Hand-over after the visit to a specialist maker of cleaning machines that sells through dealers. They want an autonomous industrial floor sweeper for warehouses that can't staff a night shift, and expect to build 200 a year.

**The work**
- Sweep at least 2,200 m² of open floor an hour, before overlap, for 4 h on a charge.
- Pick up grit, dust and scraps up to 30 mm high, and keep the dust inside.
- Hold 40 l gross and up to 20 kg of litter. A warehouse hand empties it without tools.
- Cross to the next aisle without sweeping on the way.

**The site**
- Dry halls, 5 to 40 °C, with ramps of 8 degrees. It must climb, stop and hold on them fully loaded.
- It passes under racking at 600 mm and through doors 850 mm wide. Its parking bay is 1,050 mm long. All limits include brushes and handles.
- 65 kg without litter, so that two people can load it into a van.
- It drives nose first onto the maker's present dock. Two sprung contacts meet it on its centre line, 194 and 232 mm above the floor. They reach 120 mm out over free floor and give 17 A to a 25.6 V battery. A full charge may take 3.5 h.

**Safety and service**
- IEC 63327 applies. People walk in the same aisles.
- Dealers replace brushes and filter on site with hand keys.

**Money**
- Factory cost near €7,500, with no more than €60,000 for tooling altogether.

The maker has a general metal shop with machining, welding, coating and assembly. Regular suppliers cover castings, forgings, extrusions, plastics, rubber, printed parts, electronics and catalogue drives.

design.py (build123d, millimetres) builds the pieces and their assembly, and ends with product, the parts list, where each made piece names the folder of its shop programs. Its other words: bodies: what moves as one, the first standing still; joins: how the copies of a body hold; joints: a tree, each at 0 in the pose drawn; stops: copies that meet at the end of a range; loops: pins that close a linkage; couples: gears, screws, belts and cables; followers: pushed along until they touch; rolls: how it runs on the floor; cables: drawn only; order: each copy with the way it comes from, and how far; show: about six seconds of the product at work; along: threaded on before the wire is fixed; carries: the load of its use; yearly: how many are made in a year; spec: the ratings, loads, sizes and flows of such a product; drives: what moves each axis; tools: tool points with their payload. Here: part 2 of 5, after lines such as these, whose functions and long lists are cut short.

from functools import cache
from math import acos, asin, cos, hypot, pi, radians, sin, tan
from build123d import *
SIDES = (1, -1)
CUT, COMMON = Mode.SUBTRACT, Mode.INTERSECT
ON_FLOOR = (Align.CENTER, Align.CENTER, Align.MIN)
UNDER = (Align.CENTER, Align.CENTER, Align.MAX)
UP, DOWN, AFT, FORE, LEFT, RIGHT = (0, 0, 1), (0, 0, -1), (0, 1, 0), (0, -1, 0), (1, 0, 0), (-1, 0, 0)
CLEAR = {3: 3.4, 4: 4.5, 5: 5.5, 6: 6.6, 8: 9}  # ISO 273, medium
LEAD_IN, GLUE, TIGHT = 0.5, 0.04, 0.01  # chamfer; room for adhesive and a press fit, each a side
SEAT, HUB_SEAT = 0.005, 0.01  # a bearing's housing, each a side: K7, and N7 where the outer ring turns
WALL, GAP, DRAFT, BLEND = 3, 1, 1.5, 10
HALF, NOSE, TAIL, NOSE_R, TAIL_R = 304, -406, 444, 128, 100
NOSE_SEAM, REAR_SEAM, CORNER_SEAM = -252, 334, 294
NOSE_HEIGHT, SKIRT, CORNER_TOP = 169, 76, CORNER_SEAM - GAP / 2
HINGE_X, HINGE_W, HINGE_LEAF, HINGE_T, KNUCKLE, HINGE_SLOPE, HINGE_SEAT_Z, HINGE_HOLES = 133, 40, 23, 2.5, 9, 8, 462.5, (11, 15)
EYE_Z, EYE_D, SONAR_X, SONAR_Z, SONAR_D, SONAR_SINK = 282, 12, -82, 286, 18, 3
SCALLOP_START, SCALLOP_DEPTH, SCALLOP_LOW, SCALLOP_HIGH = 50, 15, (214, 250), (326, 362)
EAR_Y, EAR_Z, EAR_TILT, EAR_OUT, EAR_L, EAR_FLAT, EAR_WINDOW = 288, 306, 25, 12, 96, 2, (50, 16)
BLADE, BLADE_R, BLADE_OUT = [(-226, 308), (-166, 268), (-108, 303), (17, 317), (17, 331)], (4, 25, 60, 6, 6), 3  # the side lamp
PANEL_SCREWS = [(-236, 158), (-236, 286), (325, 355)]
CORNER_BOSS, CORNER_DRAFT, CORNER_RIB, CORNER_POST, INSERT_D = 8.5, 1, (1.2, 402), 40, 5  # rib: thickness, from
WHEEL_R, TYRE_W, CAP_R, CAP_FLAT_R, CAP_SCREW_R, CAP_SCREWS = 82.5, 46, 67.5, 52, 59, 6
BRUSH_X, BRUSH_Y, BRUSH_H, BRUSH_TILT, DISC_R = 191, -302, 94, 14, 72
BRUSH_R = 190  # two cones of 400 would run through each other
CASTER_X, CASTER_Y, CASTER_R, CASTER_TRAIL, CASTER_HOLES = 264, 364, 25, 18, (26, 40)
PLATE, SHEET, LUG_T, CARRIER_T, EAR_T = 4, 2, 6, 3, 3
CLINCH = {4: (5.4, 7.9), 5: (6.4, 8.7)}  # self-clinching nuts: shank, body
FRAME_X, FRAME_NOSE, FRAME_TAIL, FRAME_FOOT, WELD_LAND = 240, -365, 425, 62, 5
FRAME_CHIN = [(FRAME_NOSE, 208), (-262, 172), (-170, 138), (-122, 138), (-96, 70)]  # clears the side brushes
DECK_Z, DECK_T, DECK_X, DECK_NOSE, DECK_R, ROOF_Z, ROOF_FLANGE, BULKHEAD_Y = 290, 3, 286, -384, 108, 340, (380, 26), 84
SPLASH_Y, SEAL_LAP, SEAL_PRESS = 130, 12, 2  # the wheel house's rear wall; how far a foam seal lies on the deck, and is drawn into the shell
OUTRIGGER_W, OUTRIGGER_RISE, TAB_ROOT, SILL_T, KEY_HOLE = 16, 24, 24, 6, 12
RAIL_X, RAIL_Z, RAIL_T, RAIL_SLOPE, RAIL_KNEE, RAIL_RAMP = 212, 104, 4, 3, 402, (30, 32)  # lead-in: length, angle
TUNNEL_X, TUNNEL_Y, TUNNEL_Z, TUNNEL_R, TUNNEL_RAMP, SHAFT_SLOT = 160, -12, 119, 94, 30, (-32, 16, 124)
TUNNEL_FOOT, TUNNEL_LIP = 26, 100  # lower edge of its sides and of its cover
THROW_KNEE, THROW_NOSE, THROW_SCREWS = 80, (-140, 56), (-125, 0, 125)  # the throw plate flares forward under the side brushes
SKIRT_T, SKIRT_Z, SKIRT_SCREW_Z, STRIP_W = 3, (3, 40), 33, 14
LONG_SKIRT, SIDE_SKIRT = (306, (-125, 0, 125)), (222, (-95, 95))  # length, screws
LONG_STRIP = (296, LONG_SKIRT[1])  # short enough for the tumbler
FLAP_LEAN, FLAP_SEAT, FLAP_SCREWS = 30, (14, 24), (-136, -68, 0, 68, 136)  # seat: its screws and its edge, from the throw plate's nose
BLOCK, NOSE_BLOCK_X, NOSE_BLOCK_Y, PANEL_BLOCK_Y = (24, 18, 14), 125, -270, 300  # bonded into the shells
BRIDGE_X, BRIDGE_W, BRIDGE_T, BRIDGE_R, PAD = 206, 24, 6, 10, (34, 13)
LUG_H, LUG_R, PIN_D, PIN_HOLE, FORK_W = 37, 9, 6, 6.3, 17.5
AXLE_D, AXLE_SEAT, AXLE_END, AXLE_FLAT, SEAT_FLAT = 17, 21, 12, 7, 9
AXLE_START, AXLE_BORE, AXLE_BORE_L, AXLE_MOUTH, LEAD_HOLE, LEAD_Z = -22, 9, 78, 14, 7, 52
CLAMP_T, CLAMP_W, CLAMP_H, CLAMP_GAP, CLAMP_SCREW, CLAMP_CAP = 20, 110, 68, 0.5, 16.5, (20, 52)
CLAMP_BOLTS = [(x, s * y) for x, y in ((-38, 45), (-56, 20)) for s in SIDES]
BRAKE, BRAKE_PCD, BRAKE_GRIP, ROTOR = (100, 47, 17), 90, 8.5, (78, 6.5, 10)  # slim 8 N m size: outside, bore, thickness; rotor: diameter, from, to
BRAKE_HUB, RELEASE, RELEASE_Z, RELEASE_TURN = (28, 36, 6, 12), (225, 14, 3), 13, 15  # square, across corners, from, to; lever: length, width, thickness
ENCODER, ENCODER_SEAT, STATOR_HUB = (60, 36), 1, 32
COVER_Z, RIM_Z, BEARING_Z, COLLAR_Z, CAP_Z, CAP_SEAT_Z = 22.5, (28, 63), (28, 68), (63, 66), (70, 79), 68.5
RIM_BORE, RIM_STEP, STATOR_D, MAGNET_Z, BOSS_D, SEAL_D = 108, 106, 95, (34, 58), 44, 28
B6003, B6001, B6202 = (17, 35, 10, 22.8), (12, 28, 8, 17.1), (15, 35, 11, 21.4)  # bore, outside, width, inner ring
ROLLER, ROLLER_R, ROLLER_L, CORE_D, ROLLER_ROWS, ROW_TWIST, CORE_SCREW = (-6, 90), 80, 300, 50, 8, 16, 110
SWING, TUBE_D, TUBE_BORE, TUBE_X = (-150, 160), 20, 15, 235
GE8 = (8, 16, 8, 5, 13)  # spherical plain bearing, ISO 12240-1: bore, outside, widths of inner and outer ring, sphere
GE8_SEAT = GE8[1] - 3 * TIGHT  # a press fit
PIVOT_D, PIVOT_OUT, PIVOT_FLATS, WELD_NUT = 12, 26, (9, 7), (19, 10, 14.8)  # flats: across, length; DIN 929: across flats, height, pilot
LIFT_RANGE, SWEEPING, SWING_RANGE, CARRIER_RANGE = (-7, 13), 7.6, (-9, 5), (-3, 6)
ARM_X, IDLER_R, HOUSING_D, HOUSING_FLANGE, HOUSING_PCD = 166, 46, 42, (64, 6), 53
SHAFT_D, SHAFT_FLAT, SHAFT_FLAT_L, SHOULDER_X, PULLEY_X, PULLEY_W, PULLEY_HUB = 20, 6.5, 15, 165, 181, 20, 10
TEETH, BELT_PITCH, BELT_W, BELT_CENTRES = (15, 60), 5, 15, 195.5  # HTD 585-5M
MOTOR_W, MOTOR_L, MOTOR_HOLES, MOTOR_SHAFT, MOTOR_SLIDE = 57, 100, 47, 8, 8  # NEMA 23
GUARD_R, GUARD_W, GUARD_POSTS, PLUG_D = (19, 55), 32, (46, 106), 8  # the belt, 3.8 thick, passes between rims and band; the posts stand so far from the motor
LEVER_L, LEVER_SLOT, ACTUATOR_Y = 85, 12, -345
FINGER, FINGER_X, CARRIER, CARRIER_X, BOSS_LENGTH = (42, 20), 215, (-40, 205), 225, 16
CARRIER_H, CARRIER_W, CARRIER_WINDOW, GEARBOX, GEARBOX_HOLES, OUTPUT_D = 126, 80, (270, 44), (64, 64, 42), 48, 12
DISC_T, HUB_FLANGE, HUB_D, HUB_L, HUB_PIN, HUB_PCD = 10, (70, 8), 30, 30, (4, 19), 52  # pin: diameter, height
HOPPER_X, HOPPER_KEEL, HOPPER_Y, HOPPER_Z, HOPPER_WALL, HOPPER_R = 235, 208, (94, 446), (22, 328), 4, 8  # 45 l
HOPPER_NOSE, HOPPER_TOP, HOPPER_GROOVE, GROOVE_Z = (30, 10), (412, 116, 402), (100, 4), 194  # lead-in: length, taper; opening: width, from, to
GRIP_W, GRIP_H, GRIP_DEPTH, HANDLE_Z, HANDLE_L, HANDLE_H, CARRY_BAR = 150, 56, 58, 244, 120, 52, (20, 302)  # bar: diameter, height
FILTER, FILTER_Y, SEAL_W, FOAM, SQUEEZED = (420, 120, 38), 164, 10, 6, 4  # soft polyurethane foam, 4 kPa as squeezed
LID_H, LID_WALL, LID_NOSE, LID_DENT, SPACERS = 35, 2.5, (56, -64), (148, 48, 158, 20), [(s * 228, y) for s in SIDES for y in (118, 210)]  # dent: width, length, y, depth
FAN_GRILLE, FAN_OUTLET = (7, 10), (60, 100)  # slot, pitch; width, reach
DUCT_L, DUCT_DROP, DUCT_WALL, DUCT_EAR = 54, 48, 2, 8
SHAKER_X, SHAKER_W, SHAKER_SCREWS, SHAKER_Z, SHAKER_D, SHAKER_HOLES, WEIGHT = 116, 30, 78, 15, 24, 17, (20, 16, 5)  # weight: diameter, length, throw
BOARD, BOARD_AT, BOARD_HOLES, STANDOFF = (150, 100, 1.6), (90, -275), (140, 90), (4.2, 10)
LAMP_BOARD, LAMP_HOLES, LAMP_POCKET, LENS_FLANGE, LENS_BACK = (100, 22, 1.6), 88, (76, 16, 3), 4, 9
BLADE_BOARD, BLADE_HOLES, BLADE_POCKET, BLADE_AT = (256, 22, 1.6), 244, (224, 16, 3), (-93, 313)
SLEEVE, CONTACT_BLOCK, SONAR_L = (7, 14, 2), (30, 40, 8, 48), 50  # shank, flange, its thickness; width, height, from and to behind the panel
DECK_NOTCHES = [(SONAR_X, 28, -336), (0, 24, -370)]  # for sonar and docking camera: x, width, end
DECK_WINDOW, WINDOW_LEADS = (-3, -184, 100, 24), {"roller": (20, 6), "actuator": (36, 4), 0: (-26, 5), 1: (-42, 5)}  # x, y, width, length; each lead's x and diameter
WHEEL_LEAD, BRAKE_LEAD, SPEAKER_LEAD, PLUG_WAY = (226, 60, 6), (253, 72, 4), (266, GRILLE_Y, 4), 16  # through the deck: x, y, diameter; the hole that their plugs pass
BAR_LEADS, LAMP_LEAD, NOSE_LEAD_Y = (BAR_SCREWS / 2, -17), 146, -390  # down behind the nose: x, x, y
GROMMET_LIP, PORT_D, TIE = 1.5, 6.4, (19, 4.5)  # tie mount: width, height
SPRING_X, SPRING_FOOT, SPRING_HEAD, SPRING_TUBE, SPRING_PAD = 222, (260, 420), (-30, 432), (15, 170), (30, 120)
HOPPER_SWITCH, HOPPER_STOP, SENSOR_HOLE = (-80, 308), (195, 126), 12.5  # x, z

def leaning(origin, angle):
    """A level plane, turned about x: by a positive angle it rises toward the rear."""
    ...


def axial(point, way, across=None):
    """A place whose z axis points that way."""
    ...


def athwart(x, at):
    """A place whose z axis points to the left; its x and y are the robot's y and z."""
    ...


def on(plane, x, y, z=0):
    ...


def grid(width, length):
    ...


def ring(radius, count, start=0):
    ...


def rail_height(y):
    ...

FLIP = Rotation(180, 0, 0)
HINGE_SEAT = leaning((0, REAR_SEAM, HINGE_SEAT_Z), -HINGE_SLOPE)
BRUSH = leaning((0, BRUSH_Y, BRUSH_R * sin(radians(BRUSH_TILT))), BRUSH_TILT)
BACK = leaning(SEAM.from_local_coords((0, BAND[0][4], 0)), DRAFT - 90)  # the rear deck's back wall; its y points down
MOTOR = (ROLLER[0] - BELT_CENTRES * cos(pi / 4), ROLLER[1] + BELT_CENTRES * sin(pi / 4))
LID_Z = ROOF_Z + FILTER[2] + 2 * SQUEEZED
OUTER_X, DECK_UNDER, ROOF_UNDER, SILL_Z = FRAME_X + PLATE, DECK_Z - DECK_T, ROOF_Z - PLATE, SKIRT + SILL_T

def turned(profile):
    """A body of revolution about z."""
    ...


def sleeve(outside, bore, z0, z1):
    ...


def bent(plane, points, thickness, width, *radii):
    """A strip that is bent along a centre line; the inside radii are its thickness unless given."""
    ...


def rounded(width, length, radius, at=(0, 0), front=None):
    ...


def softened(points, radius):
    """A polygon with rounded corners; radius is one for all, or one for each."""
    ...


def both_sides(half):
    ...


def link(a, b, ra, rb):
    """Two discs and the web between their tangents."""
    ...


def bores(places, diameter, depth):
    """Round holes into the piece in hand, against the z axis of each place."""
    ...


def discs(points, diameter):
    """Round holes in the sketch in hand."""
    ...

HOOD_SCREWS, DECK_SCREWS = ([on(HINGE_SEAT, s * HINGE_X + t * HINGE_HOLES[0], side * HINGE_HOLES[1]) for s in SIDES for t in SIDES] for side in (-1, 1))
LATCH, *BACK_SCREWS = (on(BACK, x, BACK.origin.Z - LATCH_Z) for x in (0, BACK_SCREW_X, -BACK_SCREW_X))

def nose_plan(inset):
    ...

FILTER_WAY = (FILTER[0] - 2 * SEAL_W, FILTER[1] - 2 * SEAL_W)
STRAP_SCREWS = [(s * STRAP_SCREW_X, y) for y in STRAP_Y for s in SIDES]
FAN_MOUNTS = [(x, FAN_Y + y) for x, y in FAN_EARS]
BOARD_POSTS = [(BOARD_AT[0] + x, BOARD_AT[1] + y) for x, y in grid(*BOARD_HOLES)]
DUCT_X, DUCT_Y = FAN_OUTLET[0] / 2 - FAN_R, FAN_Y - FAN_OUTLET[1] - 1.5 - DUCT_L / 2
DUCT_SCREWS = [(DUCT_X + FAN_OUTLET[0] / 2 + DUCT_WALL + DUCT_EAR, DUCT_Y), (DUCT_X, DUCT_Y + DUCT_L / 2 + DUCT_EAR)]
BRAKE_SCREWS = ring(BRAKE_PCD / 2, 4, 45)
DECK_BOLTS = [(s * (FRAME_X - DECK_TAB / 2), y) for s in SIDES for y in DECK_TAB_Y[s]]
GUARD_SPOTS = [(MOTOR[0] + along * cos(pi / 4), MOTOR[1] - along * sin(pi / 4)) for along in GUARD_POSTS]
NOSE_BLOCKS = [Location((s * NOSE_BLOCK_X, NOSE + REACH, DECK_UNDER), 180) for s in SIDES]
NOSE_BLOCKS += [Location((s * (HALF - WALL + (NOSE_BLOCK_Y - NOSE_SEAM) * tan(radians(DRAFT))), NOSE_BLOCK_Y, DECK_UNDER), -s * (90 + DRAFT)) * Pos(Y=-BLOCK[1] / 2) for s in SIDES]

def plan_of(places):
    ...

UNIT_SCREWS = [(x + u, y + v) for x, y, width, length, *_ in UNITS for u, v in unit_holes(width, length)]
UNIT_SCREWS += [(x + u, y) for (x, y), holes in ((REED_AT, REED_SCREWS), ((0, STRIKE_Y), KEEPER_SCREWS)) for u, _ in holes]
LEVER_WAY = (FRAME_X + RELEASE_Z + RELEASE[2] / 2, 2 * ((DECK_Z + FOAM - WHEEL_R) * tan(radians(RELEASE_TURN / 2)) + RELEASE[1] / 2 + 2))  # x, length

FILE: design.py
def make_front_deck():
    """The floor of the electrics' bay, and their heat sink. It goes on over the brake levers, and reaches back over both wheel houses."""
    wing, tab, ahead, tail = HALF - WALL - 2, BLOCK[0] / 2 + 1, NOSE + WALL + 2, SPLASH_Y + SHEET
    with BuildPart() as deck:
        with BuildSketch(Plane.XY.offset(DECK_UNDER)):
            add(rounded(2 * DECK_X, tail - DECK_NOSE, 3, (0, (DECK_NOSE + tail) / 2), DECK_R))
            add(rounded(2 * wing, 2 * tab, 3, (0, NOSE_BLOCK_Y)))
            add([rounded(2 * tab, 2 * TAB_ROOT, 3, (s * NOSE_BLOCK_X, ahead + TAB_ROOT)) for s in SIDES])
            add(rounded(2 * (OUTER_X + GAP), tail, 0.5, (0, BULKHEAD_Y + tail / 2)), mode=CUT)
            add(rounded(*DECK_WINDOW[2:], 8, DECK_WINDOW[:2]), mode=CUT)
            add(rounded(FAN_OUTLET[0] + 2 * DUCT_WALL + 1, DUCT_L + 1, 1, (DUCT_X, DUCT_Y)), mode=CUT)
            add([rounded(width, 2 * (y - DECK_NOSE), 8, (x, DECK_NOSE)) for x, width, y in DECK_NOTCHES], mode=CUT)
            with Locations(*((s * LEVER_WAY[0], 0) for s in SIDES)):
                SlotOverall(LEVER_WAY[1] + 6, RELEASE[2] + 6, rotation=90, mode=CUT)
            discs([(s * x, y) for s in SIDES for x, y, _ in (WHEEL_LEAD, BRAKE_LEAD, SPEAKER_LEAD)], PLUG_WAY)
            discs([*plan_of(NOSE_BLOCKS), *DECK_BOLTS], CLEAR[4])
            discs([*UNIT_SCREWS, *FAN_MOUNTS, *DUCT_SCREWS], CLINCH[4][0])
            discs(BOARD_POSTS, STANDOFF[0])
        extrude(amount=DECK_T)
    return deck.part


# Closed-cell foam shuts the electrics' bay against the dirt of wheels and brushes. Each lead's hole is slit to an edge with a knife


def make_nose_seal():
    inner = NOSE_SEAM - DECK_NOSE - SEAL_LAP
    with BuildPart() as foam:
        with BuildSketch():
            add(nose_plan(WALL - SEAL_PRESS))
            split(bisect_by=Plane.XZ.offset(-NOSE_SEAM))
            with BuildSketch(mode=CUT):
                add(rounded(2 * OUTER_X, 2 * inner, DECK_R - SEAL_LAP - 40, (0, NOSE_SEAM)))
                add([rounded(width + 2 * FOAM, 2 * (y + FOAM - DECK_NOSE), 8, (x, DECK_NOSE)) for x, width, y in DECK_NOTCHES], mode=CUT)
            add(rounded(SONAR_D - SEAL_PRESS, 2 * SONAR_L, 2, (SONAR_X, NOSE)), mode=CUT)
            add(rounded(SONAR_D + 8, 2 * (WALL + 4), 2, (SONAR_X, NOSE)), mode=CUT)  # the sonar's nut
            discs(plan_of(NOSE_BLOCKS), 9)
            discs([(s * x, y) for s in SIDES for x, y in (SPEAKER_LEAD[:2], (LAMP_LEAD, NOSE_LEAD_Y))], SPEAKER_LEAD[2])
            discs([(x, NOSE_LEAD_Y) for x in BAR_LEADS], 4.5)
            with Locations((0, NOSE + SENSOR_L + 10), (SONAR_X, NOSE + SONAR_L + 11)):
                SlotOverall(6, 3.5, rotation=90, mode=CUT)
        extrude(amount=FOAM)
    return foam.part


def panel_face(y):
    """The side panel's inner face in the scallop."""
    return HALF - WALL - (y - SCALLOP_START) * SCALLOP_DEPTH / (EAR_Y - SCALLOP_START)


def make_flank_seal():
    """It steps back for the outrigger and for the side lamp."""
    tail, out, lug = SPLASH_Y + SHEET + FOAM, HALF - WALL + SEAL_PRESS, PANEL_SCREWS[1][0]
    notch = lambda front, rear, depth: [(out, front), (HALF - WALL - depth, front), (HALF - WALL - depth, rear), (out, rear)]
    edge = [(OUTER_X, NOSE_SEAM), (out, NOSE_SEAM), *notch(lug - OUTRIGGER_W / 2, lug + OUTRIGGER_W / 2, PLATE), *notch(BLADE_AT[0] - BLADE_BOARD[0] / 2, BLADE[2][0] - 10, LENS_BACK),
            (out, SCALLOP_START), (panel_face(tail) + SEAL_PRESS, tail), (OUTER_X, tail)]
    with BuildPart() as foam:
        with BuildSketch():
            Polygon(*edge, align=None)
            add(link(WHEEL_LEAD[:2], (OUTER_X + SEAL_LAP, WHEEL_LEAD[1]), SEAL_LAP, SEAL_LAP))
            with Locations((LEVER_WAY[0], 0)):
                SlotOverall(LEVER_WAY[1], RELEASE[2] + 0.4, rotation=90, mode=CUT)
            for x, y, d in (WHEEL_LEAD, BRAKE_LEAD):
                discs([(x, y)], d)
        extrude(amount=FOAM)
    return foam.part


def make_splash_seal():
    """As x and z."""
    y, out = SPLASH_Y + SHEET, HALF - WALL + SEAL_PRESS
    hollow = panel_face(y) + SEAL_PRESS
    step = SCALLOP_LOW[0] + (SCALLOP_LOW[1] - SCALLOP_LOW[0]) * (y - SCALLOP_START + 30) / (EAR_Y - SCALLOP_START + 50)
    with BuildPart() as foam:
        with BuildSketch():
            Polygon((OUTER_X, SILL_Z), (out, SILL_Z), (out, step), (hollow, step + out - hollow), (hollow, DECK_Z), (OUTER_X, DECK_Z), align=None)
        extrude(amount=FOAM)
    return foam.part


def make_window_seal():
    with BuildPart() as foam:
        with BuildSketch():
            add(rounded(DECK_WINDOW[2] + 16, DECK_WINDOW[3] + 16, 8, DECK_WINDOW[:2]))
            for x, d in WINDOW_LEADS.values():
                discs([(x, DECK_WINDOW[1])], d)
        extrude(amount=FOAM)
    return foam.part


def make_hopper_roof():
    """It carries the battery. Its flange leans with the rear deck's back wall."""
    edge, (width, height), middle = OUTER_X + WELD_LAND, ROOF_FLANGE, ROOF_Z - PLATE / 2
    wall = lambda z: BACK.origin.Y - WALL - PLATE / 2 - 0.04 + (BACK.origin.Z - z) * tan(radians(DRAFT))
    tail = wall(middle) - 3 * PLATE
    with BuildPart() as roof:
        with BuildSketch(Plane.XY.offset(ROOF_UNDER)):
            add(softened(both_sides([(edge, BULKHEAD_Y - WELD_LAND), (edge, FRAME_TAIL - 3), (HALF - TAIL_R, tail)]), 5))
            add(rounded(*FILTER_WAY, 5, (0, FILTER_Y)), mode=CUT)
            discs([*SPACERS, *STRAP_SCREWS], 4)  # M4
        extrude(amount=PLATE)
        add(bent(Plane.YZ, [(tail - 1, middle), (wall(middle), middle), (wall(ROOF_Z + height), ROOF_Z + height)], PLATE, width))
        bores(BACK_SCREWS, 4, WALL + PLATE + 1)  # M4
        bores([LATCH], CLINCH[5][0], WALL + PLATE + 1)
    return roof.part


def tunnel_line(out):
    """Lip, knee and rear end of the tunnel, so far outside its inner face."""
    r, ramp = TUNNEL_R + out, radians(TUNNEL_RAMP)
    knee = Vector(TUNNEL_Y - r, TUNNEL_Z + r * tan(pi / 4 - ramp / 2))
    run = (BULKHEAD_Y - knee.X - out * sin(ramp)) / cos(ramp)
    return [(knee.X, TUNNEL_LIP), (knee.X, knee.Y), (knee.X + run * cos(ramp), knee.Y + run * sin(ramp))]


TUNNEL_FRONT = TUNNEL_Y - TUNNEL_R
THROW_HOLES = [axial((x, TUNNEL_FRONT - SHEET, TUNNEL_LIP + STRIP_W / 2), FORE) for x in THROW_SCREWS]
SIDE_SKIRT_Y = BULKHEAD_Y - 1 - SIDE_SKIRT[0] / 2


def make_tunnel_cover():
    with BuildPart() as cover:
        add(bent(Plane.YZ, tunnel_line(SHEET / 2), SHEET, 2 * TUNNEL_X, TUNNEL_R))
        bores(THROW_HOLES, CLEAR[4], SHEET)
    return cover.part


def make_tunnel_side():
    lip, knee, _ = tunnel_line(SHEET)
    strut = (TUNNEL_Y, knee[1] + (TUNNEL_Y - knee[0]) * tan(radians(TUNNEL_RAMP)))
    (front, rear, top), toe = SHAFT_SLOT, THROW_NOSE[0] - SHEET
    edge = [lip, (lip[0] + SHEET, THROW_KNEE + 1), (toe, THROW_NOSE[1] + 1), (toe, TUNNEL_FOOT), (BULKHEAD_Y, TUNNEL_FOOT), (BULKHEAD_Y, DECK_UNDER), (strut[0] + 30, DECK_UNDER), strut, knee]
    with BuildPart() as side:
        with BuildSketch():
            add(softened(edge, (0, 6, 5, 5, 0, 0, 0, 20, TUNNEL_R + SHEET)))
            add(rounded(rear - front, 2 * top, 14, ((front + rear) / 2, 0)), mode=CUT)
            discs([(SIDE_SKIRT_Y + y, SKIRT_SCREW_Z) for y in SIDE_SKIRT[1]], CLEAR[4])
        extrude(amount=SHEET)
    return side.part


def make_outrigger():
    """Reaches from a side plate to a screw of the side panel, which is its origin."""
    with BuildPart() as outrigger:
        add(bent(Plane.XZ, [(-OUTRIGGER_RISE, OUTER_X + WALL - HALF), (-OUTRIGGER_RISE, -PLATE / 2), (8, -PLATE / 2)], PLATE, OUTRIGGER_W))
        bores([Location()], 4, PLATE)  # M4
    return outrigger.part


OUTRIGGERS = [axial((s * (HALF - WALL), y, z), (s, 0, 0), DOWN if z < FRAME_CHIN[0][1] else UP) for s in SIDES for y, z in PANEL_SCREWS]


def make_hinge_bridge():
    top, plane = -WALL - LUG_T - BRIDGE_T / 2, Plane(on(HINGE_SEAT, 0, HINGE_HOLES[1]) * Plane.XZ.location)
    with BuildPart() as bridge:
        add(bent(plane, both_sides([(BRIDGE_X, -140), (BRIDGE_X, top)]), BRIDGE_T, BRIDGE_W, BRIDGE_R, BRIDGE_R))
        split(bisect_by=Plane.XY.offset(ROOF_Z))
        bores(DECK_SCREWS, 6, 20)
    return bridge.part


def hinge_pad(thickness):
    with BuildPart() as pad:
        with BuildSketch():
            RectangleRounded(*PAD, 2)
            discs([(s * HINGE_HOLES[0], 0) for s in SIDES], 4)  # M4
        extrude(amount=thickness)
    return pad.part


def make_hinge_pad():
    return hinge_pad(LUG_T)


def make_backing_plate():
    return hinge_pad(PLATE)


def make_actuator_lug():
    """About its pin; it is welded to the nose beam, and props the deck."""
    front = FRAME_NOSE - ACTUATOR_Y
    with BuildPart() as lug:
        with BuildSketch():
            add(softened([(front, -LUG_R), (LUG_R, -LUG_R), (LUG_R, 21), (60, LUG_H - 4), (60, LUG_H), (front, LUG_H)], (0, 8, 8, 2, 0, 0)))
            discs([(0, 0)], PIN_HOLE)
        extrude(amount=LUG_T / 2, both=True)
    return lug.part


def make_spring_post():
    """About its pin."""
    height = SPRING_FOOT[1] - ROOF_Z
    with BuildPart() as post:
        with BuildSketch():
            add(link((0, 0), (0, -height - 30), LUG_R, LUG_R + 16))
            split(bisect_by=Plane.XZ.offset(height), keep=Keep.BOTTOM)
            discs([(0, 0)], PIN_HOLE)
        extrude(amount=LUG_T / 2, both=True)
    return post.part


def make_mounting_block():
    with BuildPart() as block:
        Box(*BLOCK, align=UNDER)
        bores([Location()], INSERT_D, 9)  # for an M4 insert
    return block.part


# ======== Hub motors ========

AXLE_PROFILE = [(0, AXLE_START), (AXLE_D / 2, AXLE_START, LEAD_IN), (AXLE_D / 2, BEARING_Z[0] + B6003[2]), (AXLE_SEAT / 2, BEARING_Z[0] + B6003[2], LEAD_IN), (AXLE_SEAT / 2, COLLAR_Z[0]), (12.5, COLLAR_Z[0]), (12.5, COLLAR_Z[1], LEAD_IN),
                (8, COLLAR_Z[1]), (8, BEARING_Z[1]), (AXLE_END / 2, BEARING_Z[1]), (AXLE_END / 2, BEARING_Z[1] + B6001[2], LEAD_IN), (0, BEARING_Z[1] + B6001[2])]
RIM_PROFILE = [(RIM_BORE / 2, RIM_Z[0], LEAD_IN), (CAP_R, RIM_Z[0], 1), (CAP_R, RIM_Z[1], 1), (RIM_STEP / 2, RIM_Z[1], LEAD_IN), (RIM_STEP / 2, MAGNET_Z[1]), (RIM_BORE / 2, MAGNET_Z[1])]
COVER_PROFILE = [(AXLE_D / 2 + 1, BRAKE_HUB[2]), (BRAKE_HUB[1] / 2, BRAKE_HUB[2], 1), (BRAKE_HUB[1] / 2, COVER_Z), (CAP_R - 0.2, COVER_Z, LEAD_IN), (CAP_R - 0.2, RIM_Z[0]), (RIM_BORE / 2 - 0.03, RIM_Z[0]), (RIM_BORE / 2 - 0.03, RIM_Z[0] + 2, LEAD_IN), (BOSS_D / 2, RIM_Z[0] + 2),
                 (BOSS_D / 2, BEARING_Z[0] + B6003[2], LEAD_IN), (B6003[1] / 2 - HUB_SEAT, BEARING_Z[0] + B6003[2], LEAD_IN), (B6003[1] / 2 - HUB_SEAT, BEARING_Z[0]),
                 (SEAL_D / 2, BEARING_Z[0], LEAD_IN), (SEAL_D / 2, BEARING_Z[0] - 5), (AXLE_D / 2 + 1, BEARING_Z[0] - 5)]
CAP_FLOOR = BEARING_Z[1] + B6001[2] + 0.2  # the cap's screws don't load the bearings
CAP_PROFILE = [(0, CAP_Z[1] - 2), (11, CAP_Z[1] - 2), (11, CAP_FLOOR), (B6001[1] / 2 - HUB_SEAT, CAP_FLOOR), (B6001[1] / 2 - HUB_SEAT, BEARING_Z[1] + ENCODER_SEAT, LEAD_IN),
               (ENCODER[0] / 2 + 0.02, BEARING_Z[1] + ENCODER_SEAT), (ENCODER[0] / 2 + 0.02, BEARING_Z[1], 0.3), (50, BEARING_Z[1]), (50, RIM_Z[1] - 2),
               (RIM_STEP / 2 - 0.03, RIM_Z[1] - 2, LEAD_IN), (RIM_STEP / 2 - 0.03, RIM_Z[1]), (CAP_R - 0.2, RIM_Z[1]), (CAP_R - 0.2, CAP_Z[0]), (CAP_FLAT_R, CAP_Z[1]), (0, CAP_Z[1])]
RIM_SCREWS, RIM_THREAD = ring(CAP_SCREW_R, CAP_SCREWS), 12

LEAD_MOUTH = axial((-AXLE_SEAT / 2, 0, LEAD_Z), RIGHT)
AXLE_FLATS = [(AXLE_FLAT, -CLAMP_T - 0.2, 0), (SEAT_FLAT, BEARING_Z[0] + B6003[2] - 3, COLLAR_Z[0])]  # x, from z, to z


def make_wheel_axle():
    """Its inner flat is a notch that the clamp lies in, so that it can neither turn nor walk out."""
    with BuildPart() as axle:
        add(turned(AXLE_PROFILE))
        for x, z0, z1 in AXLE_FLATS:
            with Locations((x, 0, z0)):
                Box(10, 30, z1 - z0, align=(Align.MIN, Align.CENTER, Align.MIN), mode=CUT)
        with Locations(Pos(Z=AXLE_START) * FLIP):
            CounterSinkHole(AXLE_BORE / 2, AXLE_MOUTH / 2, AXLE_BORE_L, 90)
        bores([LEAD_MOUTH], LEAD_HOLE, AXLE_SEAT / 2)
    return axle.part


def make_wheel_rim():
    with BuildPart() as rim:
        add(turned(RIM_PROFILE))
        bores([Pos(*p, RIM_Z[1]) for p in RIM_SCREWS] + [Pos(*p, RIM_Z[0]) * FLIP for p in RIM_SCREWS], 4, RIM_THREAD)  # M4
    return rim.part


def make_wheel_cover():
    """Its square hub drives the brake's rotor."""
    square, corners, start, end = BRAKE_HUB
    with BuildPart() as cover:
        add(turned(COVER_PROFILE))
        with BuildSketch(Plane.XY.offset(start)):
            Circle(corners)
            Rectangle(square, square, mode=CUT)
        extrude(amount=end - start, mode=CUT)
        with Locations(*(Pos(*p, COVER_Z) * FLIP for p in RIM_SCREWS)):
            CounterSinkHole(CLEAR[4] / 2, 4.5, RIM_Z[0] - COVER_Z, 90)
    return cover.part


def make_wheel_cap():
    with BuildPart() as cap:
        add(turned(CAP_PROFILE))
        with Locations(*((*p, CAP_Z[1]) for p in RIM_SCREWS)):
            CounterBoreHole(CLEAR[4] / 2, 4, CAP_Z[1] - CAP_SEAT_Z, CAP_Z[1] - RIM_Z[1])
    return cap.part


CLAMP_SCREWS = [axial((AXLE_FLAT - CLAMP_GAP, s * CLAMP_SCREW, -CLAMP_T / 2), LEFT) for s in SIDES]
CLAMP_THREAD = 18


def axle_slot():
    return link((0, 0), (30, 0), AXLE_D / 2 + 0.02, AXLE_D / 2 + 0.02)


def make_axle_block():
    with BuildPart() as block:
        with BuildSketch(Plane.XY.offset(-CLAMP_T)):
            with Locations((-CLAMP_H, 0)):
                Rectangle(CLAMP_H + AXLE_FLAT - CLAMP_GAP, CLAMP_W, align=(Align.MIN, Align.CENTER))
            add(axle_slot(), mode=CUT)
        extrude(amount=CLAMP_T)
        bores([Pos(*p) for p in CLAMP_BOLTS], 8, CLAMP_T)  # M8
        bores(CLAMP_SCREWS, 8, CLAMP_THREAD)  # M8
    return block.part


def make_axle_clamp():
    """Lies in the axle's notch and against the side plate. It stands off the block, so that its screws squeeze: 13 kN each at 20 N m."""
    with BuildPart() as clamp:
        with Locations((AXLE_FLAT, 0, -CLAMP_T)):
            Box(*CLAMP_CAP, CLAMP_T, align=(Align.MIN, Align.CENTER, Align.MIN))
        bores([at * Pos(Z=CLAMP_GAP + CLAMP_CAP[0]) for at in CLAMP_SCREWS], CLEAR[8], CLAMP_CAP[0])
    return clamp.part


def d_bore(diameter, flat_at):
    """The section of a shaft with a flat toward +x."""
    with BuildSketch() as section:
        Circle(diameter / 2)
        split(bisect_by=Plane.YZ.offset(flat_at), keep=Keep.BOTTOM)
    return section.sketch


def keyed(part, play):
    """With the bore of the stator's seat."""
    with BuildPart() as hub:
        add(part)
        with BuildSketch():
            add(d_bore(AXLE_SEAT + 2 * play, SEAT_FLAT + play))
        extrude(amount=100, mode=CUT)
    return hub.part


def make_stator():
    r, (z0, z1), hub = STATOR_D / 2, MAGNET_Z, COLLAR_Z[0]
    with BuildPart() as stator:
        add(turned([(0, hub - 7), (34, hub - 7), (34, z0 - 3, 1), (r - 3, z0 - 3, 2), (r - 3, z0), (r, z0), (r, z1), (r - 3, z1), (r - 3, hub - 3, 1), (STATOR_HUB / 2, hub - 3), (STATOR_HUB / 2, hub, LEAD_IN), (0, hub)]))
        with Locations((0, 0, z0)), PolarLocations(r, 27):
            Box(6, 2.5, z1 - z0, align=ON_FLOOR, mode=CUT)
        bores([Pos(s * 24, 0, hub) for s in SIDES], 6, 7)  # for the encoder's lead and its peg
    return keyed(stator.part, -TIGHT)


def make_magnet_ring():
    return sleeve(RIM_BORE - 2 * GLUE, STATOR_D + 1, *MAGNET_Z)


def release_arm(play, turn=0):
    """Its swing lies evenly about the upright."""
    with BuildSketch() as arm:
        with Locations(Rot(Z=turn - RELEASE_TURN / 2)):
            Rectangle(RELEASE[0], RELEASE[1] + 2 * play, align=(Align.MAX, Align.CENTER))
    return arm.sketch


def make_brake_body():
    """Coil, springs, armature and end plate, with the air gap as its maker sets it."""
    (outside, bore, thickness), (rotor, start, end) = BRAKE, ROTOR
    top = PLATE + thickness
    with BuildPart() as body:
        add(turned([(20, PLATE), (outside / 2, PLATE), (outside / 2, top, LEAD_IN), (bore / 2, top), (bore / 2, end + 0.1), (rotor / 2 + 0.5, end + 0.1), (rotor / 2 + 0.5, start - 0.1), (20, start - 0.1)]))
        with BuildSketch(Plane.XY.offset(RELEASE_Z - 0.1)):  # the release's ring and its way out
            Circle(bore / 2 + 6.1)
            add([release_arm(0.02, turn) for turn in (0, RELEASE_TURN)])
        extrude(amount=RELEASE[2] + 0.2, mode=CUT)
        with Locations(*((*p, top) for p in BRAKE_SCREWS)):
            CounterBoreHole(CLEAR[4] / 2, 3.7, thickness - BRAKE_GRIP, thickness)
    return body.part


def make_brake_disc():
    """It floats on the square hub."""
    with BuildPart() as disc:
        with BuildSketch(Plane.XY.offset(ROTOR[1])):
            Circle(ROTOR[0] / 2)
            Rectangle(BRAKE_HUB[0] + 0.1, BRAKE_HUB[0] + 0.1, mode=CUT)
        extrude(amount=ROTOR[2] - ROTOR[1])
    return disc.part


def make_brake_lever():
    """Turns a ramp ring that lifts the armature and latches; its end stands above the deck, under the hood."""
    with BuildPart() as lever:
        with BuildSketch(Plane.XY.offset(RELEASE_Z)):
            Circle(BRAKE[1] / 2 + 6)
            add(release_arm(0))
            with Locations(Vector(-RELEASE[0], 0).rotate(Axis.Z, -RELEASE_TURN / 2)):
                Circle(RELEASE[1] / 2 + 3)
            Circle(BRAKE[1] / 2, mode=CUT)
        extrude(amount=RELEASE[2])
    return lever.part


def make_encoder_head():
    """Centred on the stator's hub, and clocked by a peg."""
    with BuildPart() as head:
        add(sleeve(ENCODER[0], STATOR_HUB + 0.04, COLLAR_Z[0] - 3, COLLAR_Z[0] + 2))
        with Locations((24, 0, COLLAR_Z[0] - 3)):
            Cylinder(2.95, 3, align=UNDER)
    return head.part


def make_encoder_ring():
    """Centred in a recess that is bored together with the cap's bearing seat."""
    return sleeve(*ENCODER, COLLAR_Z[0] + 2.5, BEARING_Z[1] + ENCODER_SEAT)


def make_lead_bush():
    return turned([(LEAD_HOLE / 2 - 0.6, -6), (LEAD_HOLE / 2, -6), (LEAD_HOLE / 2, 0), (LEAD_HOLE / 2 + 0.4, 0), (LEAD_HOLE / 2 + 0.4, 1), (LEAD_HOLE / 2 - 0.6, 1)])


def make_lip_seal():
    return turned([(AXLE_D / 2, 1), (AXLE_D / 2 + 2, 0), (SEAL_D / 2, 0, 0.3), (SEAL_D / 2, 5), (SEAL_D / 2 - 1.5, 5), (SEAL_D / 2 - 1.5, 1.5), (AXLE_D / 2 + 1.5, 1.5), (AXLE_D / 2 + 1.5, 4), (AXLE_D / 2, 4)])


def make_tyre():
    bore = CAP_R + GLUE
    with BuildPart() as tyre:
        with BuildSketch(Plane.XZ):
            add(softened([(bore, CAP_Z[0] - TYRE_W), (WHEEL_R, CAP_Z[0] - TYRE_W), (WHEEL_R, CAP_Z[0]), (bore, CAP_Z[0])], (0, 10, 10, 0)))
        revolve(axis=Axis.Z)
    return tyre.part


CASTER_AXLE = axial((0, CASTER_TRAIL, CASTER_R - SKIRT), LEFT)


def make_caster_plate():
    with BuildPart() as plate:
        with BuildSketch():
            RectangleRounded(CASTER_HOLES[0] + 16, CASTER_HOLES[1] + 16, 5)
            discs(grid(*CASTER_HOLES), CLEAR[6])
        extrude(amount=-EAR_T)
        Cylinder(14, 14, align=UNDER)
        bores([Pos(Z=-4)], 12.1, 10)
    return plate.part


def make_caster_fork():
    with BuildPart() as fork:
        with BuildSketch(Plane.YZ):
            add(softened([(-15, -14.1), (-15, -24), (CASTER_TRAIL - 6, CASTER_R - SKIRT - 8), (CASTER_TRAIL + 10, CASTER_R - SKIRT - 8), (CASTER_TRAIL, -14.1)], (3, 5, 6, 6, 3)))
        extrude(amount=14, both=True)
        with Locations((0, 0, -18)):
            Box(22, 80, 60, align=UNDER, mode=CUT)
        with Locations(CASTER_AXLE):
            Cylinder(4, 32)
        with Locations((0, 0, -4.1)):
            Cylinder(6, 12, align=UNDER)
    return fork.part


def make_caster_wheel():
    with BuildPart() as wheel:
        with BuildSketch(Plane.XZ):
            add(softened([(4.05, -10.8), (CASTER_R, -10), (CASTER_R, 10), (4.05, 10.8)], (0, 4, 4, 0)))
        revolve(axis=Axis.Z)
        add([sleeve(36, 16, z, z + 4) for z in (-11, 7)], mode=CUT)  # the web between hub and tread
    return wheel.part


# ======== The roller on its swing frame; flat pieces lie as seen from the left, about the frame's pivot ========

ARM_ROLLER, ARM_MOTOR = (Vector(p) - Vector(SWING) for p in (ROLLER, MOTOR))
HOUSING_SCREWS = ring(HOUSING_PCD / 2, 3, 90)
MOTOR_SCREWS = grid(MOTOR_HOLES, MOTOR_HOLES)
PULLEY_R = [teeth * BELT_PITCH / (2 * pi) - 0.57 for teeth in TEETH]  # HTD 5M
SHAFT_END = PULLEY_X + PULLEY_W
BEARING_END = SHOULDER_X + B6202[2]


def spacer(length, ends):
    """A length of the pivot tube, reamed for a spherical bearing at these ends."""
    with BuildPart() as tube:
        add(sleeve(TUBE_D, TUBE_BORE, -length / 2, length / 2))
        bores([end * Pos(Z=length / 2) for end in ends], GE8_SEAT, GE8[3])
    return tube.part


def make_pivot_tube():
    return spacer(2 * TUBE_X, (Location(), FLIP))


def make_carrier_boss():
    return spacer(BOSS_LENGTH, (Location(),))


def make_pivot_ball():
    with BuildPart() as ball:
        Sphere(GE8[4] / 2)
        Cylinder(GE8[1] / 2, GE8[2], mode=COMMON)
        Cylinder(GE8[0] / 2, GE8[2], mode=CUT)
    return ball.part


def make_pivot_race():
    with BuildPart() as race:
        Cylinder(GE8[1] / 2, GE8[3])
        chamfer(race.edges().filter_by(GeomType.CIRCLE), 0.3)
        Sphere(GE8[4] / 2 + 0.02, mode=CUT)
    return race.part


BALL_X = TUBE_X - GE8[3] / 2
PIVOT_SHOULDER = BALL_X + GE8[2] / 2 - OUTER_X
PIVOT_PROFILE = [(0, PIVOT_SHOULDER - GE8[2] - 2), (GE8[0] / 2 - 0.015, PIVOT_SHOULDER - GE8[2] - 2, 1), (GE8[0] / 2 - 0.015, PIVOT_SHOULDER), (PIVOT_D / 2, PIVOT_SHOULDER, 1), (PIVOT_D / 2, PIVOT_OUT, 1), (0, PIVOT_OUT)]


def make_pivot_pin():
    """M12; about the side plate's outer face. Screwed in up to its bearing and locked, it takes up 3 either way of the welded frame's width; the bearing takes up its slant."""
    across, length = PIVOT_FLATS
    with BuildPart() as pin:
        add(turned(PIVOT_PROFILE))
        with Locations((0, 0, PIVOT_OUT)), PolarLocations(across / 2, 2):
            Box(PIVOT_D, PIVOT_D, length, align=(Align.MIN, Align.CENTER, Align.MAX), mode=CUT)
    return pin.part


def swing_arm(motor):
    """Its broad end covers the slot in the tunnel's side; the motor's arm is also the back wall of the belt's guard."""
    end = IDLER_R
    with BuildPart() as arm:
        with BuildSketch():
            add(link((0, 0), ARM_ROLLER, 17, end))
            if motor:
                add([link((0, 0), ARM_MOTOR, 17, 44), Location(ARM_MOTOR, -45) * guard_outline()])
                with Locations(*(ARM_MOTOR + Vector(p) for p in MOTOR_SCREWS)):  # the slots set the belt's tension
                    SlotCenterToCenter(MOTOR_SLIDE, CLEAR[5], rotation=-45, mode=CUT)
                with Locations(ARM_MOTOR):
                    SlotCenterToCenter(MOTOR_SLIDE, 38.4, rotation=-45, mode=CUT)
                discs([ARM_MOTOR + (ARM_ROLLER - ARM_MOTOR) * along / BELT_CENTRES for along in GUARD_POSTS], 4)  # M4
            discs([(0, 0)], TUBE_D + 0.3)
            discs([ARM_ROLLER], HOUSING_D + 0.2)
            discs([ARM_ROLLER + Vector(p) for p in HOUSING_SCREWS], 4)  # M4
        extrude(amount=PLATE)
    return arm.part


def make_motor_arm():
    return swing_arm(True)


def make_idler_arm():
    return swing_arm(False)


def make_lift_lever():
    """It hangs on the actuator's pin by the front end of its slot, so that the roller can ride 20 up over litter."""
    with BuildPart() as lever:
        with BuildSketch():
            add([link((0, 0), (y, LEVER_L), 17, LUG_R) for y in (0, LEVER_SLOT)])
            with Locations((LEVER_SLOT / 2, LEVER_L)):
                SlotCenterToCenter(LEVER_SLOT, 2 * LUG_R)
                SlotCenterToCenter(LEVER_SLOT, PIN_HOLE, mode=CUT)
            discs([(0, 0)], TUBE_D + 0.3)
        extrude(amount=LUG_T / 2, both=True)
    return lever.part


def make_lift_finger():
    with BuildPart() as finger:
        with BuildSketch():
            add(link((0, 0), FINGER, 17, LUG_R))
            discs([(0, 0)], TUBE_D + 0.3)
            discs([FINGER], PIN_D - 3 * TIGHT)
        extrude(amount=LUG_T)
    return finger.part


HOUSING_PROFILE = [(B6202[1] / 2 - SEAT, SHOULDER_X, LEAD_IN), (HOUSING_D / 2, SHOULDER_X, LEAD_IN), (HOUSING_D / 2, ARM_X + PLATE), (HOUSING_FLANGE[0] / 2, ARM_X + PLATE), (HOUSING_FLANGE[0] / 2, ARM_X + PLATE + HOUSING_FLANGE[1], LEAD_IN),
                   (HOUSING_D / 2, ARM_X + PLATE + HOUSING_FLANGE[1]), (HOUSING_D / 2, BEARING_END + 3, LEAD_IN), (13, BEARING_END + 3), (13, BEARING_END), (B6202[1] / 2 - SEAT, BEARING_END)]
SHAFT_PROFILE = [(0, -BEARING_END - 2), (B6202[0] / 2, -BEARING_END - 2, 1), (B6202[0] / 2, -SHOULDER_X), (SHAFT_D / 2, -SHOULDER_X, LEAD_IN), (SHAFT_D / 2, SHOULDER_X, LEAD_IN), (B6202[0] / 2, SHOULDER_X), (B6202[0] / 2, SHAFT_END, 1), (0, SHAFT_END)]
ROLLER_AXIS = athwart(0, ROLLER)
HOUSINGS = [ROLLER_AXIS, ROLLER_AXIS * Rot(0, 180, 0)]
ROLLER_SHAFT = ROLLER_AXIS * Rot(Z=135)  # its flat faces the motor, from where a key reaches the set screw
ROLLER_HALVES = [ROLLER_SHAFT * Rot(Z=turn) for turn in (0, 180)]
CORE_SCREWS = [axial((0, SHAFT_D / 2 + 8, s * CORE_SCREW), AFT) for s in SIDES]


def make_bearing_housing():
    with BuildPart() as housing:
        add(turned(HOUSING_PROFILE))
        bores([Pos(*p, BEARING_END) for p in HOUSING_SCREWS], CLEAR[4], HOUSING_FLANGE[1])
    return housing.part


def make_roller_shaft():
    with BuildPart() as shaft:
        add(turned(SHAFT_PROFILE))
        with Locations((SHAFT_FLAT, 0, SHAFT_END - SHAFT_FLAT_L)):
            Box(5, 20, 20, align=(Align.MIN, Align.CENTER, Align.MIN), mode=CUT)
        bores(CORE_SCREWS, 5, 2 * SHAFT_D)  # M5
    return shaft.part


def make_roller_half():
    """A half shell: it comes out forward once the throw plate is off, and the shaft stays in its bearings."""
    with BuildPart() as half:
        add(sleeve(CORE_D, SHAFT_D, -ROLLER_L / 2, ROLLER_L / 2))
        split(bisect_by=Plane.XZ.offset(-CLAMP_GAP), keep=Keep.BOTTOM)
        bores(CORE_SCREWS, CLEAR[5], 10)
        bores([at * Pos(Z=10) for at in CORE_SCREWS], 10, 10)
    return half.part


def make_bristle_row():
    """A row of tufts in a shallow V. Its ends lead, so it sweeps toward the middle."""
    with BuildPart() as row:
        for z, turn in ((-ROLLER_L / 2, -ROW_TWIST / 2), (0, ROW_TWIST / 2), (ROLLER_L / 2, -ROW_TWIST / 2)):
            with BuildSketch(Plane.XY.offset(z).rotated((0, 0, turn))):
                Polygon((CORE_D / 2 - 3, -2), (ROLLER_R - 0.2, -5), (ROLLER_R - 0.2, 5), (CORE_D / 2 - 3, 2), align=None)
        loft(ruled=True)
        Cylinder(CORE_D / 2, ROLLER_L, mode=CUT)
    return row.part


def pulley(r, bore, hub_d, hub_z, thread):
    """Timing pulley with two rims, from z = 0; the set screw stands toward +x in the hub."""
    rim = (PULLEY_W - BELT_W) / 2 - 0.5
    with BuildPart() as wheel:
        add(turned([(bore / 2, 0), (r + 2.5, 0), (r + 2.5, rim), (r, rim), (r, PULLEY_W - rim), (r + 2.5, PULLEY_W - rim), (r + 2.5, PULLEY_W), (bore / 2, PULLEY_W)]))
        add(sleeve(hub_d, bore, hub_z - PULLEY_HUB / 2, hub_z + PULLEY_HUB / 2))
        if r > hub_d:
            add([sleeve(2 * r - 12, hub_d, z, z + 5) for z in (0, PULLEY_W - 5)], mode=CUT)
            bores([axial((r, 0, hub_z), LEFT)], CLEAR[thread], r - hub_d / 2)
        bores([axial((hub_d / 2, 0, hub_z), LEFT)], thread, hub_d / 2)
    return wheel.part


MOTOR_PULLEY = (MOTOR_SHAFT, 18, -PULLEY_HUB / 2, 4)  # bore, hub, height and thread of the set screw
ROLLER_PULLEY = (B6202[0], 30, PULLEY_W / 2, 5)


def make_motor_pulley():
    return pulley(PULLEY_R[0], *MOTOR_PULLEY)


def make_roller_pulley():
    return pulley(PULLEY_R[1], *ROLLER_PULLEY)


def make_belt():
    with BuildPart() as belt:
        with BuildSketch():
            add(link(ARM_MOTOR, ARM_ROLLER, PULLEY_R[0] + 1.7, PULLEY_R[1] + 1.7))
            add(link(ARM_MOTOR, ARM_ROLLER, *PULLEY_R), mode=CUT)
        extrude(amount=BELT_W / 2, both=True)
    return belt.part


GUARD = athwart(ARM_X + PLATE, MOTOR) * Rot(Z=-45)  # its x runs from the motor to the roller


def guard_corners(out):
    """The corners of one half of the guard, so far outside its inner face."""
    small, large = (r + out for r in GUARD_R)
    lean = asin((large - small) / BELT_CENTRES)
    return [(x, small / cos(lean) + x * tan(lean)) for x in (-small, BELT_CENTRES + large)]


def guard_outline():
    half = guard_corners(SHEET)
    return softened([*half, *((x, -y) for x, y in half[::-1])], (2 * SHEET, GUARD_R[1], GUARD_R[1], 2 * SHEET))


def make_guard_band():
    """Keeps fingers and stones out of the belt."""
    half = guard_corners(SHEET / 2)
    half.insert(0, (half[0][0], 1))
    return bent(Plane.XY.offset(GUARD_W / 2), [*half, *((x, -y) for x, y in half[::-1])], SHEET, GUARD_W, SHEET, GUARD_R[1] - 2, GUARD_R[1] - 2, SHEET)


GUARD_PLUG = (MOTOR_HOLES / 2**0.5, 0)


def make_guard_lid():
    """A key reaches the motor's fourth screw through the plugged hole."""
    with BuildPart() as lid:
        with BuildSketch():
            add(guard_outline())
            discs([(x, 0) for x in GUARD_POSTS], CLEAR[4])
            discs([GUARD_PLUG], PLUG_D)
        extrude(amount=SHEET)
    return lid.part


def make_guard_plug():
    r, lip = PLUG_D / 2, GROMMET_LIP
    return turned([(0, -lip), (r + lip, -lip, LEAD_IN), (r + lip, 0), (r, 0), (r, SHEET), (r + lip, SHEET), (r + lip, SHEET + lip, LEAD_IN), (0, SHEET + lip)])


def make_roller_motor():
    with BuildPart() as motor:
        with BuildSketch():
            Rectangle(MOTOR_W, MOTOR_W)
        extrude(amount=-10)
        Cylinder(MOTOR_W / 2 - 0.5, MOTOR_L, align=UNDER)
        Cylinder(38.1 / 2, 1.6, align=ON_FLOOR)
        bores([Pos(*p) for p in MOTOR_SCREWS], 5, 10)
        bores([Pos(Z=2)], MOTOR_SHAFT + 0.1, 32)
    return motor.part


def make_roller_motor_shaft():
    with BuildPart() as shaft:
        add(turned([(0, -29.9), (MOTOR_SHAFT / 2, -29.9), (MOTOR_SHAFT / 2, 35, LEAD_IN), (0, 35)]))
        with Locations((MOTOR_SHAFT / 2 - 0.5, 0, 4)):
            Box(2, 10, 40, align=(Align.MIN, Align.CENTER, Align.MIN), mode=CUT)
    return shaft.part


def strut(x, foot, head):
    """The place of a strut between two pins, with z along it and x along the pins; and its length."""
    way = Vector(0, *head) - Vector(0, *foot)
    return axial((x, *foot), way, LEFT), way.length


ACTUATOR_FOOT, ACTUATOR_HEAD = (ACTUATOR_Y, DECK_UNDER - LUG_H), (SWING[0], SWING[1] + LEVER_L)
ACTUATOR, ACTUATOR_L = strut(0, ACTUATOR_FOOT, ACTUATOR_HEAD)


def fork(z, way, throat=16):
    """A clevis on a pin at this height; its shank points that way along z."""
    with BuildPart() as clevis:
        with Locations((0, 0, z + way * (throat - 2) / 2)):
            Box(FORK_W, 14, throat + 12)
        with Locations((0, 0, z + way * (throat - 8) / 2)):
            Box(LUG_T + 0.5, 14, throat + 8, mode=CUT)
        bores([axial((FORK_W / 2, 0, z), LEFT)], PIN_D + 0.1, FORK_W)
    return clevis.part


def make_actuator_case():
    with BuildPart() as case:
        add(fork(0, 1))
        with BuildSketch(Plane.XY.offset(20)):
            add(link((0, 0), (36, 0), 19, 19))
        extrude(amount=30)
        with Locations((0, 0, 50)):
            Cylinder(14, 95, align=ON_FLOOR)
        with Locations((36, 0, 50)):
            Cylinder(17, 70, align=ON_FLOOR)
        bores([Pos(Z=145)], 18.1, 60 - LIFT_RANGE[0])
    return case.part


def make_actuator_rod():
    throat = LUG_R + LEVER_SLOT + 4
    with BuildPart() as rod:
        add(fork(ACTUATOR_L, -1, throat))
        with Locations((0, 0, 85)):
            Cylinder(9, ACTUATOR_L - 85 - throat - 4, align=ON_FLOOR)
    return rod.part


# ======== The side brushes on their carrier ========

BRUSHES = [on(BRUSH, s * BRUSH_X, 0) for s in SIDES]
GEARMOTORS = [at * Pos(Z=CARRIER_H + CARRIER_T) * Rot(Z=90 - s * 90) for at, s in zip(BRUSHES, SIDES)]
GEARBOX_SCREWS, HUB_SCREWS = grid(GEARBOX_HOLES, GEARBOX_HOLES), ring(HUB_PCD / 2, 4, 45)
HUB_PROFILE = [(OUTPUT_D / 2, -3, LEAD_IN), (HUB_D / 2, -3, LEAD_IN), (HUB_D / 2, 0), (HUB_FLANGE[0] / 2, 0, LEAD_IN), (HUB_FLANGE[0] / 2, HUB_FLANGE[1], LEAD_IN), (HUB_D / 2, HUB_FLANGE[1]), (HUB_D / 2, HUB_L, LEAD_IN), (OUTPUT_D / 2, HUB_L, LEAD_IN)]
HUB_CROSS = axial((0, HUB_D / 2, HUB_PIN[1]), AFT)


def make_carrier_plate():
    with BuildPart() as plate:
        with BuildSketch():
            RectangleRounded(2 * (CARRIER_X + LUG_T + WELD_LAND), CARRIER_W, 6)
            RectangleRounded(*CARRIER_WINDOW, 15, mode=CUT)
            discs([(s * BRUSH_X, 0) for s in SIDES], OUTPUT_D + 4)
            discs([(s * BRUSH_X + x, y) for s in SIDES for x, y in GEARBOX_SCREWS], CLEAR[5])
        extrude(amount=CARRIER_T)
    return plate.part


def make_carrier_arm():
    """Stands on the carrier plate, welded from outside, and lies with its lower edge on a lift pin. A key passes through it to the roller motor's and the guard's screws."""
    rear, front, guard = (Vector(p) - Vector(CARRIER) for p in (*((MOTOR[0] + s * MOTOR_HOLES / 2, MOTOR[1] - MOTOR_HOLES / 2) for s in SIDES), GUARD_SPOTS[0]))
    side = lambda y, up: tuple(BRUSH.from_local_coords((0, y, CARRIER_H + CARRIER_T + up)))[1:]
    low, high, tail = SWING[1] + FINGER[1] + PIN_D / 2, CARRIER[1] + 18, CARRIER[0] + 18
    edge = [side(5 - CARRIER_W / 2, 0), side(CARRIER_W / 2 + 8, 0), (tail, low), (tail, high), (SWING[0] - 50, high), side(5 - CARRIER_W / 2, 20)]
    edge[1] = (edge[1][0] + (low - edge[1][1]) / tan(radians(BRUSH_TILT)), low)
    with BuildPart() as arm:
        with BuildSketch():
            add(softened([(y - CARRIER[0], z - CARRIER[1]) for y, z in edge], (0, 0, 17, 17, 100, 8)))
            discs([front], KEY_HOLE)
            add(link(rear, guard, KEY_HOLE / 2, KEY_HOLE / 2), mode=CUT)
            discs([(0, 0)], TUBE_D + 0.3)
        extrude(amount=LUG_T)
    return arm.part


def make_gearmotor():
    with BuildPart() as case:
        with BuildSketch():
            RectangleRounded(*GEARBOX[:2], 6)
        extrude(amount=GEARBOX[2])
        with Locations(axial((-GEARBOX[0] / 2, 10, GEARBOX[2] / 2 + 1), RIGHT)):
            Cylinder(20, 90, align=ON_FLOOR)
        bores([Pos(*p) * FLIP for p in GEARBOX_SCREWS], 5, 10)
        bores([FLIP], OUTPUT_D + 0.1, 30)
    return case.part


def make_gearmotor_shaft():
    """About the hub's origin."""
    with BuildPart() as shaft:
        add(turned([(0, 6), (OUTPUT_D / 2 - 0.01, 6, LEAD_IN), (OUTPUT_D / 2 - 0.01, CARRIER_H + CARRIER_T - BRUSH_H + 29.9), (0, CARRIER_H + CARRIER_T - BRUSH_H + 29.9)]))
        bores([HUB_CROSS], HUB_PIN[0], HUB_D)
    return shaft.part


def make_brush_hub():
    with BuildPart() as hub:
        add(turned(HUB_PROFILE))
        bores([HUB_CROSS], HUB_PIN[0] - 3 * TIGHT, HUB_D)
        bores([Pos(*p, HUB_FLANGE[1]) for p in HUB_SCREWS], 5, HUB_FLANGE[1])  # M5
    return hub.part


def make_brush_disc():
    with BuildPart() as disc:
        add(turned([(HUB_D / 2 + 0.1, BRUSH_H - DISC_T), (DISC_R, BRUSH_H - DISC_T), (DISC_R, BRUSH_H + 3, 1), (DISC_R - 4, BRUSH_H + 3), (DISC_R - 4, BRUSH_H), (HUB_D / 2 + 0.1, BRUSH_H, LEAD_IN)]))
        bores([Pos(*p, BRUSH_H) for p in HUB_SCREWS], CLEAR[5], DISC_T)
    return disc.part


def make_brush_cone():
    """The bristles, drawn as the cone that they fill."""
    return turned([(BRUSH_R, 0), (DISC_R, BRUSH_H), (DISC_R, BRUSH_H - DISC_T), (BRUSH_R - 14, 0)])


# ======== Skirts; they stand on their row of screws ========


def strip(size, low, high, thickness, hole):
    length, screws = size
    with BuildPart() as band:
        with BuildSketch():
            add(rounded(length, high - low, 2, (0, (low + high) / 2 - SKIRT_SCREW_Z)))
            discs([(x, 0) for x in screws], hole)
        extrude(amount=thickness)
    return band.part


STRIP_Z = (SKIRT_SCREW_Z - STRIP_W / 2, SKIRT_SCREW_Z + STRIP_W / 2)
REAR_SKIRT = axial((0, BULKHEAD_Y, SKIRT_SCREW_Z), FORE, LEFT)
SIDE_SKIRTS = [axial((s * TUNNEL_X, SIDE_SKIRT_Y, SKIRT_SCREW_Z), (-s, 0, 0), (0, -s, 0)) for s in SIDES]


FLAP_SLANT = leaning((0, *THROW_NOSE), FLAP_LEAN - 90)  # its y points down the flap, its z to the roller
FLAP = on(FLAP_SLANT, 0, FLAP_SEAT[0], SHEET / 2)
FLAP_HOLES = [FLAP * Pos(x, 0) for x in FLAP_SCREWS]


def make_throw_plate():
    """The steel wall that turns the litter up. It lies inside the cover, so that no edge of sheet faces the rising litter, only the round bodies of three nuts and the heads and washers of the flap's screws."""
    y, edge = TUNNEL_FRONT + SHEET / 2, FLAP_SLANT.from_local_coords((0, FLAP_SEAT[1], 0))
    with BuildPart() as plate:
        add(bent(Plane.YZ, [(y, TUNNEL_LIP + STRIP_W), (y, THROW_KNEE), THROW_NOSE, (edge.Y, edge.Z)], SHEET, 2 * (TUNNEL_X - GAP), 6, SHEET))
        with Locations(*(FLAP * Pos(s * TUNNEL_X, 0) for s in SIDES)):  # room for the side skirts
            Box(2 * TUNNEL_X - LONG_SKIRT[0], FLAP_SEAT[1], 3 * SHEET, align=(Align.CENTER, Align.MIN, Align.CENTER), mode=CUT)
        bores([at * Pos(Z=-SHEET) for at in THROW_HOLES], CLINCH[4][0], SHEET)
        bores(FLAP_HOLES, CLINCH[4][0], SHEET)
    return plate.part


def make_litter_flap():
    """It trails on the floor and stops what the roller flings forward. Litter up to 30 high folds it in, short of the bristles."""
    top, hem = -STRIP_W / 2, FLAP.position.Z / cos(radians(FLAP_LEAN))
    with BuildPart() as flap:
        with BuildSketch():
            add(rounded(LONG_SKIRT[0], hem - top, 2, (0, (top + hem) / 2)))
            discs([(x, 0) for x in FLAP_SCREWS], CLEAR[4])
        extrude(amount=SKIRT_T)
    return flap.part


def make_long_skirt():
    return strip(LONG_SKIRT, *SKIRT_Z, SKIRT_T, CLEAR[4])


def make_side_skirt():
    return strip(SIDE_SKIRT, *SKIRT_Z, SKIRT_T, CLEAR[4])


def make_long_strip():
    return strip(LONG_STRIP, *STRIP_Z, PLATE, 4)  # M4


def make_side_strip():
    return strip(SIDE_SKIRT, *STRIP_Z, EAR_T, 4)  # M4


# ======== Hopper, filter, shaker and fan ========

GRIP_Y = HOPPER_Y[1] - GRIP_DEPTH
HANDLE = axial((0, GRIP_Y, HANDLE_Z), AFT, LEFT)
HANDLE_HOLES = [HANDLE * Pos(s * HANDLE_L / 2, 0) for s in SIDES]
CARRY_HOLES = [axial((0, y, CARRY_BAR[1]), way, LEFT) for y, way in zip(HOPPER_Y, (FORE, AFT))]

CARRY_L, CARRY_THREAD = HOPPER_Y[1] - HOPPER_Y[0] - 2 * HOPPER_WALL, 15
CARRY_PROFILE = [(0, 0), (CARRY_BAR[0] / 2, 0, LEAD_IN), (CARRY_BAR[0] / 2, -CARRY_L, LEAD_IN), (0, -CARRY_L)]
TOP_Y, TOP_WAY = sum(HOPPER_TOP[1:]) / 2, (HOPPER_TOP[0], HOPPER_TOP[2] - HOPPER_TOP[1])
HOPPER_ACTUATOR = axial((HOPPER_SWITCH[0], HOPPER_Y[0], HOPPER_SWITCH[1]), FORE)
PLENUM_Z = LID_Z + WALL
SHAKER = axial((SHAKER_X + SHAKER_W / 2 + SHEET, FILTER_Y, PLENUM_Z + SHAKER_Z), LEFT, AFT)
LID_PORT = (40, FILTER_Y - FILTER[1] / 2 - 20)


def hopper_section(y, less):
    """The shoulders ride on the rails; grooves stiffen floor, sides and ends."""
    (floor, top), (width, depth), side, keel = HOPPER_Z, HOPPER_GROOVE, HOPPER_X - less, HOPPER_KEEL - less
    half = [(width / 2, floor + depth), (width / 2 + 3 * depth, floor), (keel, floor), (keel, rail_height(y)), (side, rail_height(y)),
            *((side - inward, GROOVE_Z + up) for inward, up in ((0, -width / 2 - 3 * depth), (depth, -width / 2), (depth, width / 2), (0, width / 2 + 3 * depth))), (side, top)]
    radii = (20, 20, HOPPER_R, RAIL_X - HOPPER_KEEL - 1, HOPPER_R, 20, 20, 20, 20, HOPPER_R)
    return softened(both_sides(half), radii + radii[::-1])
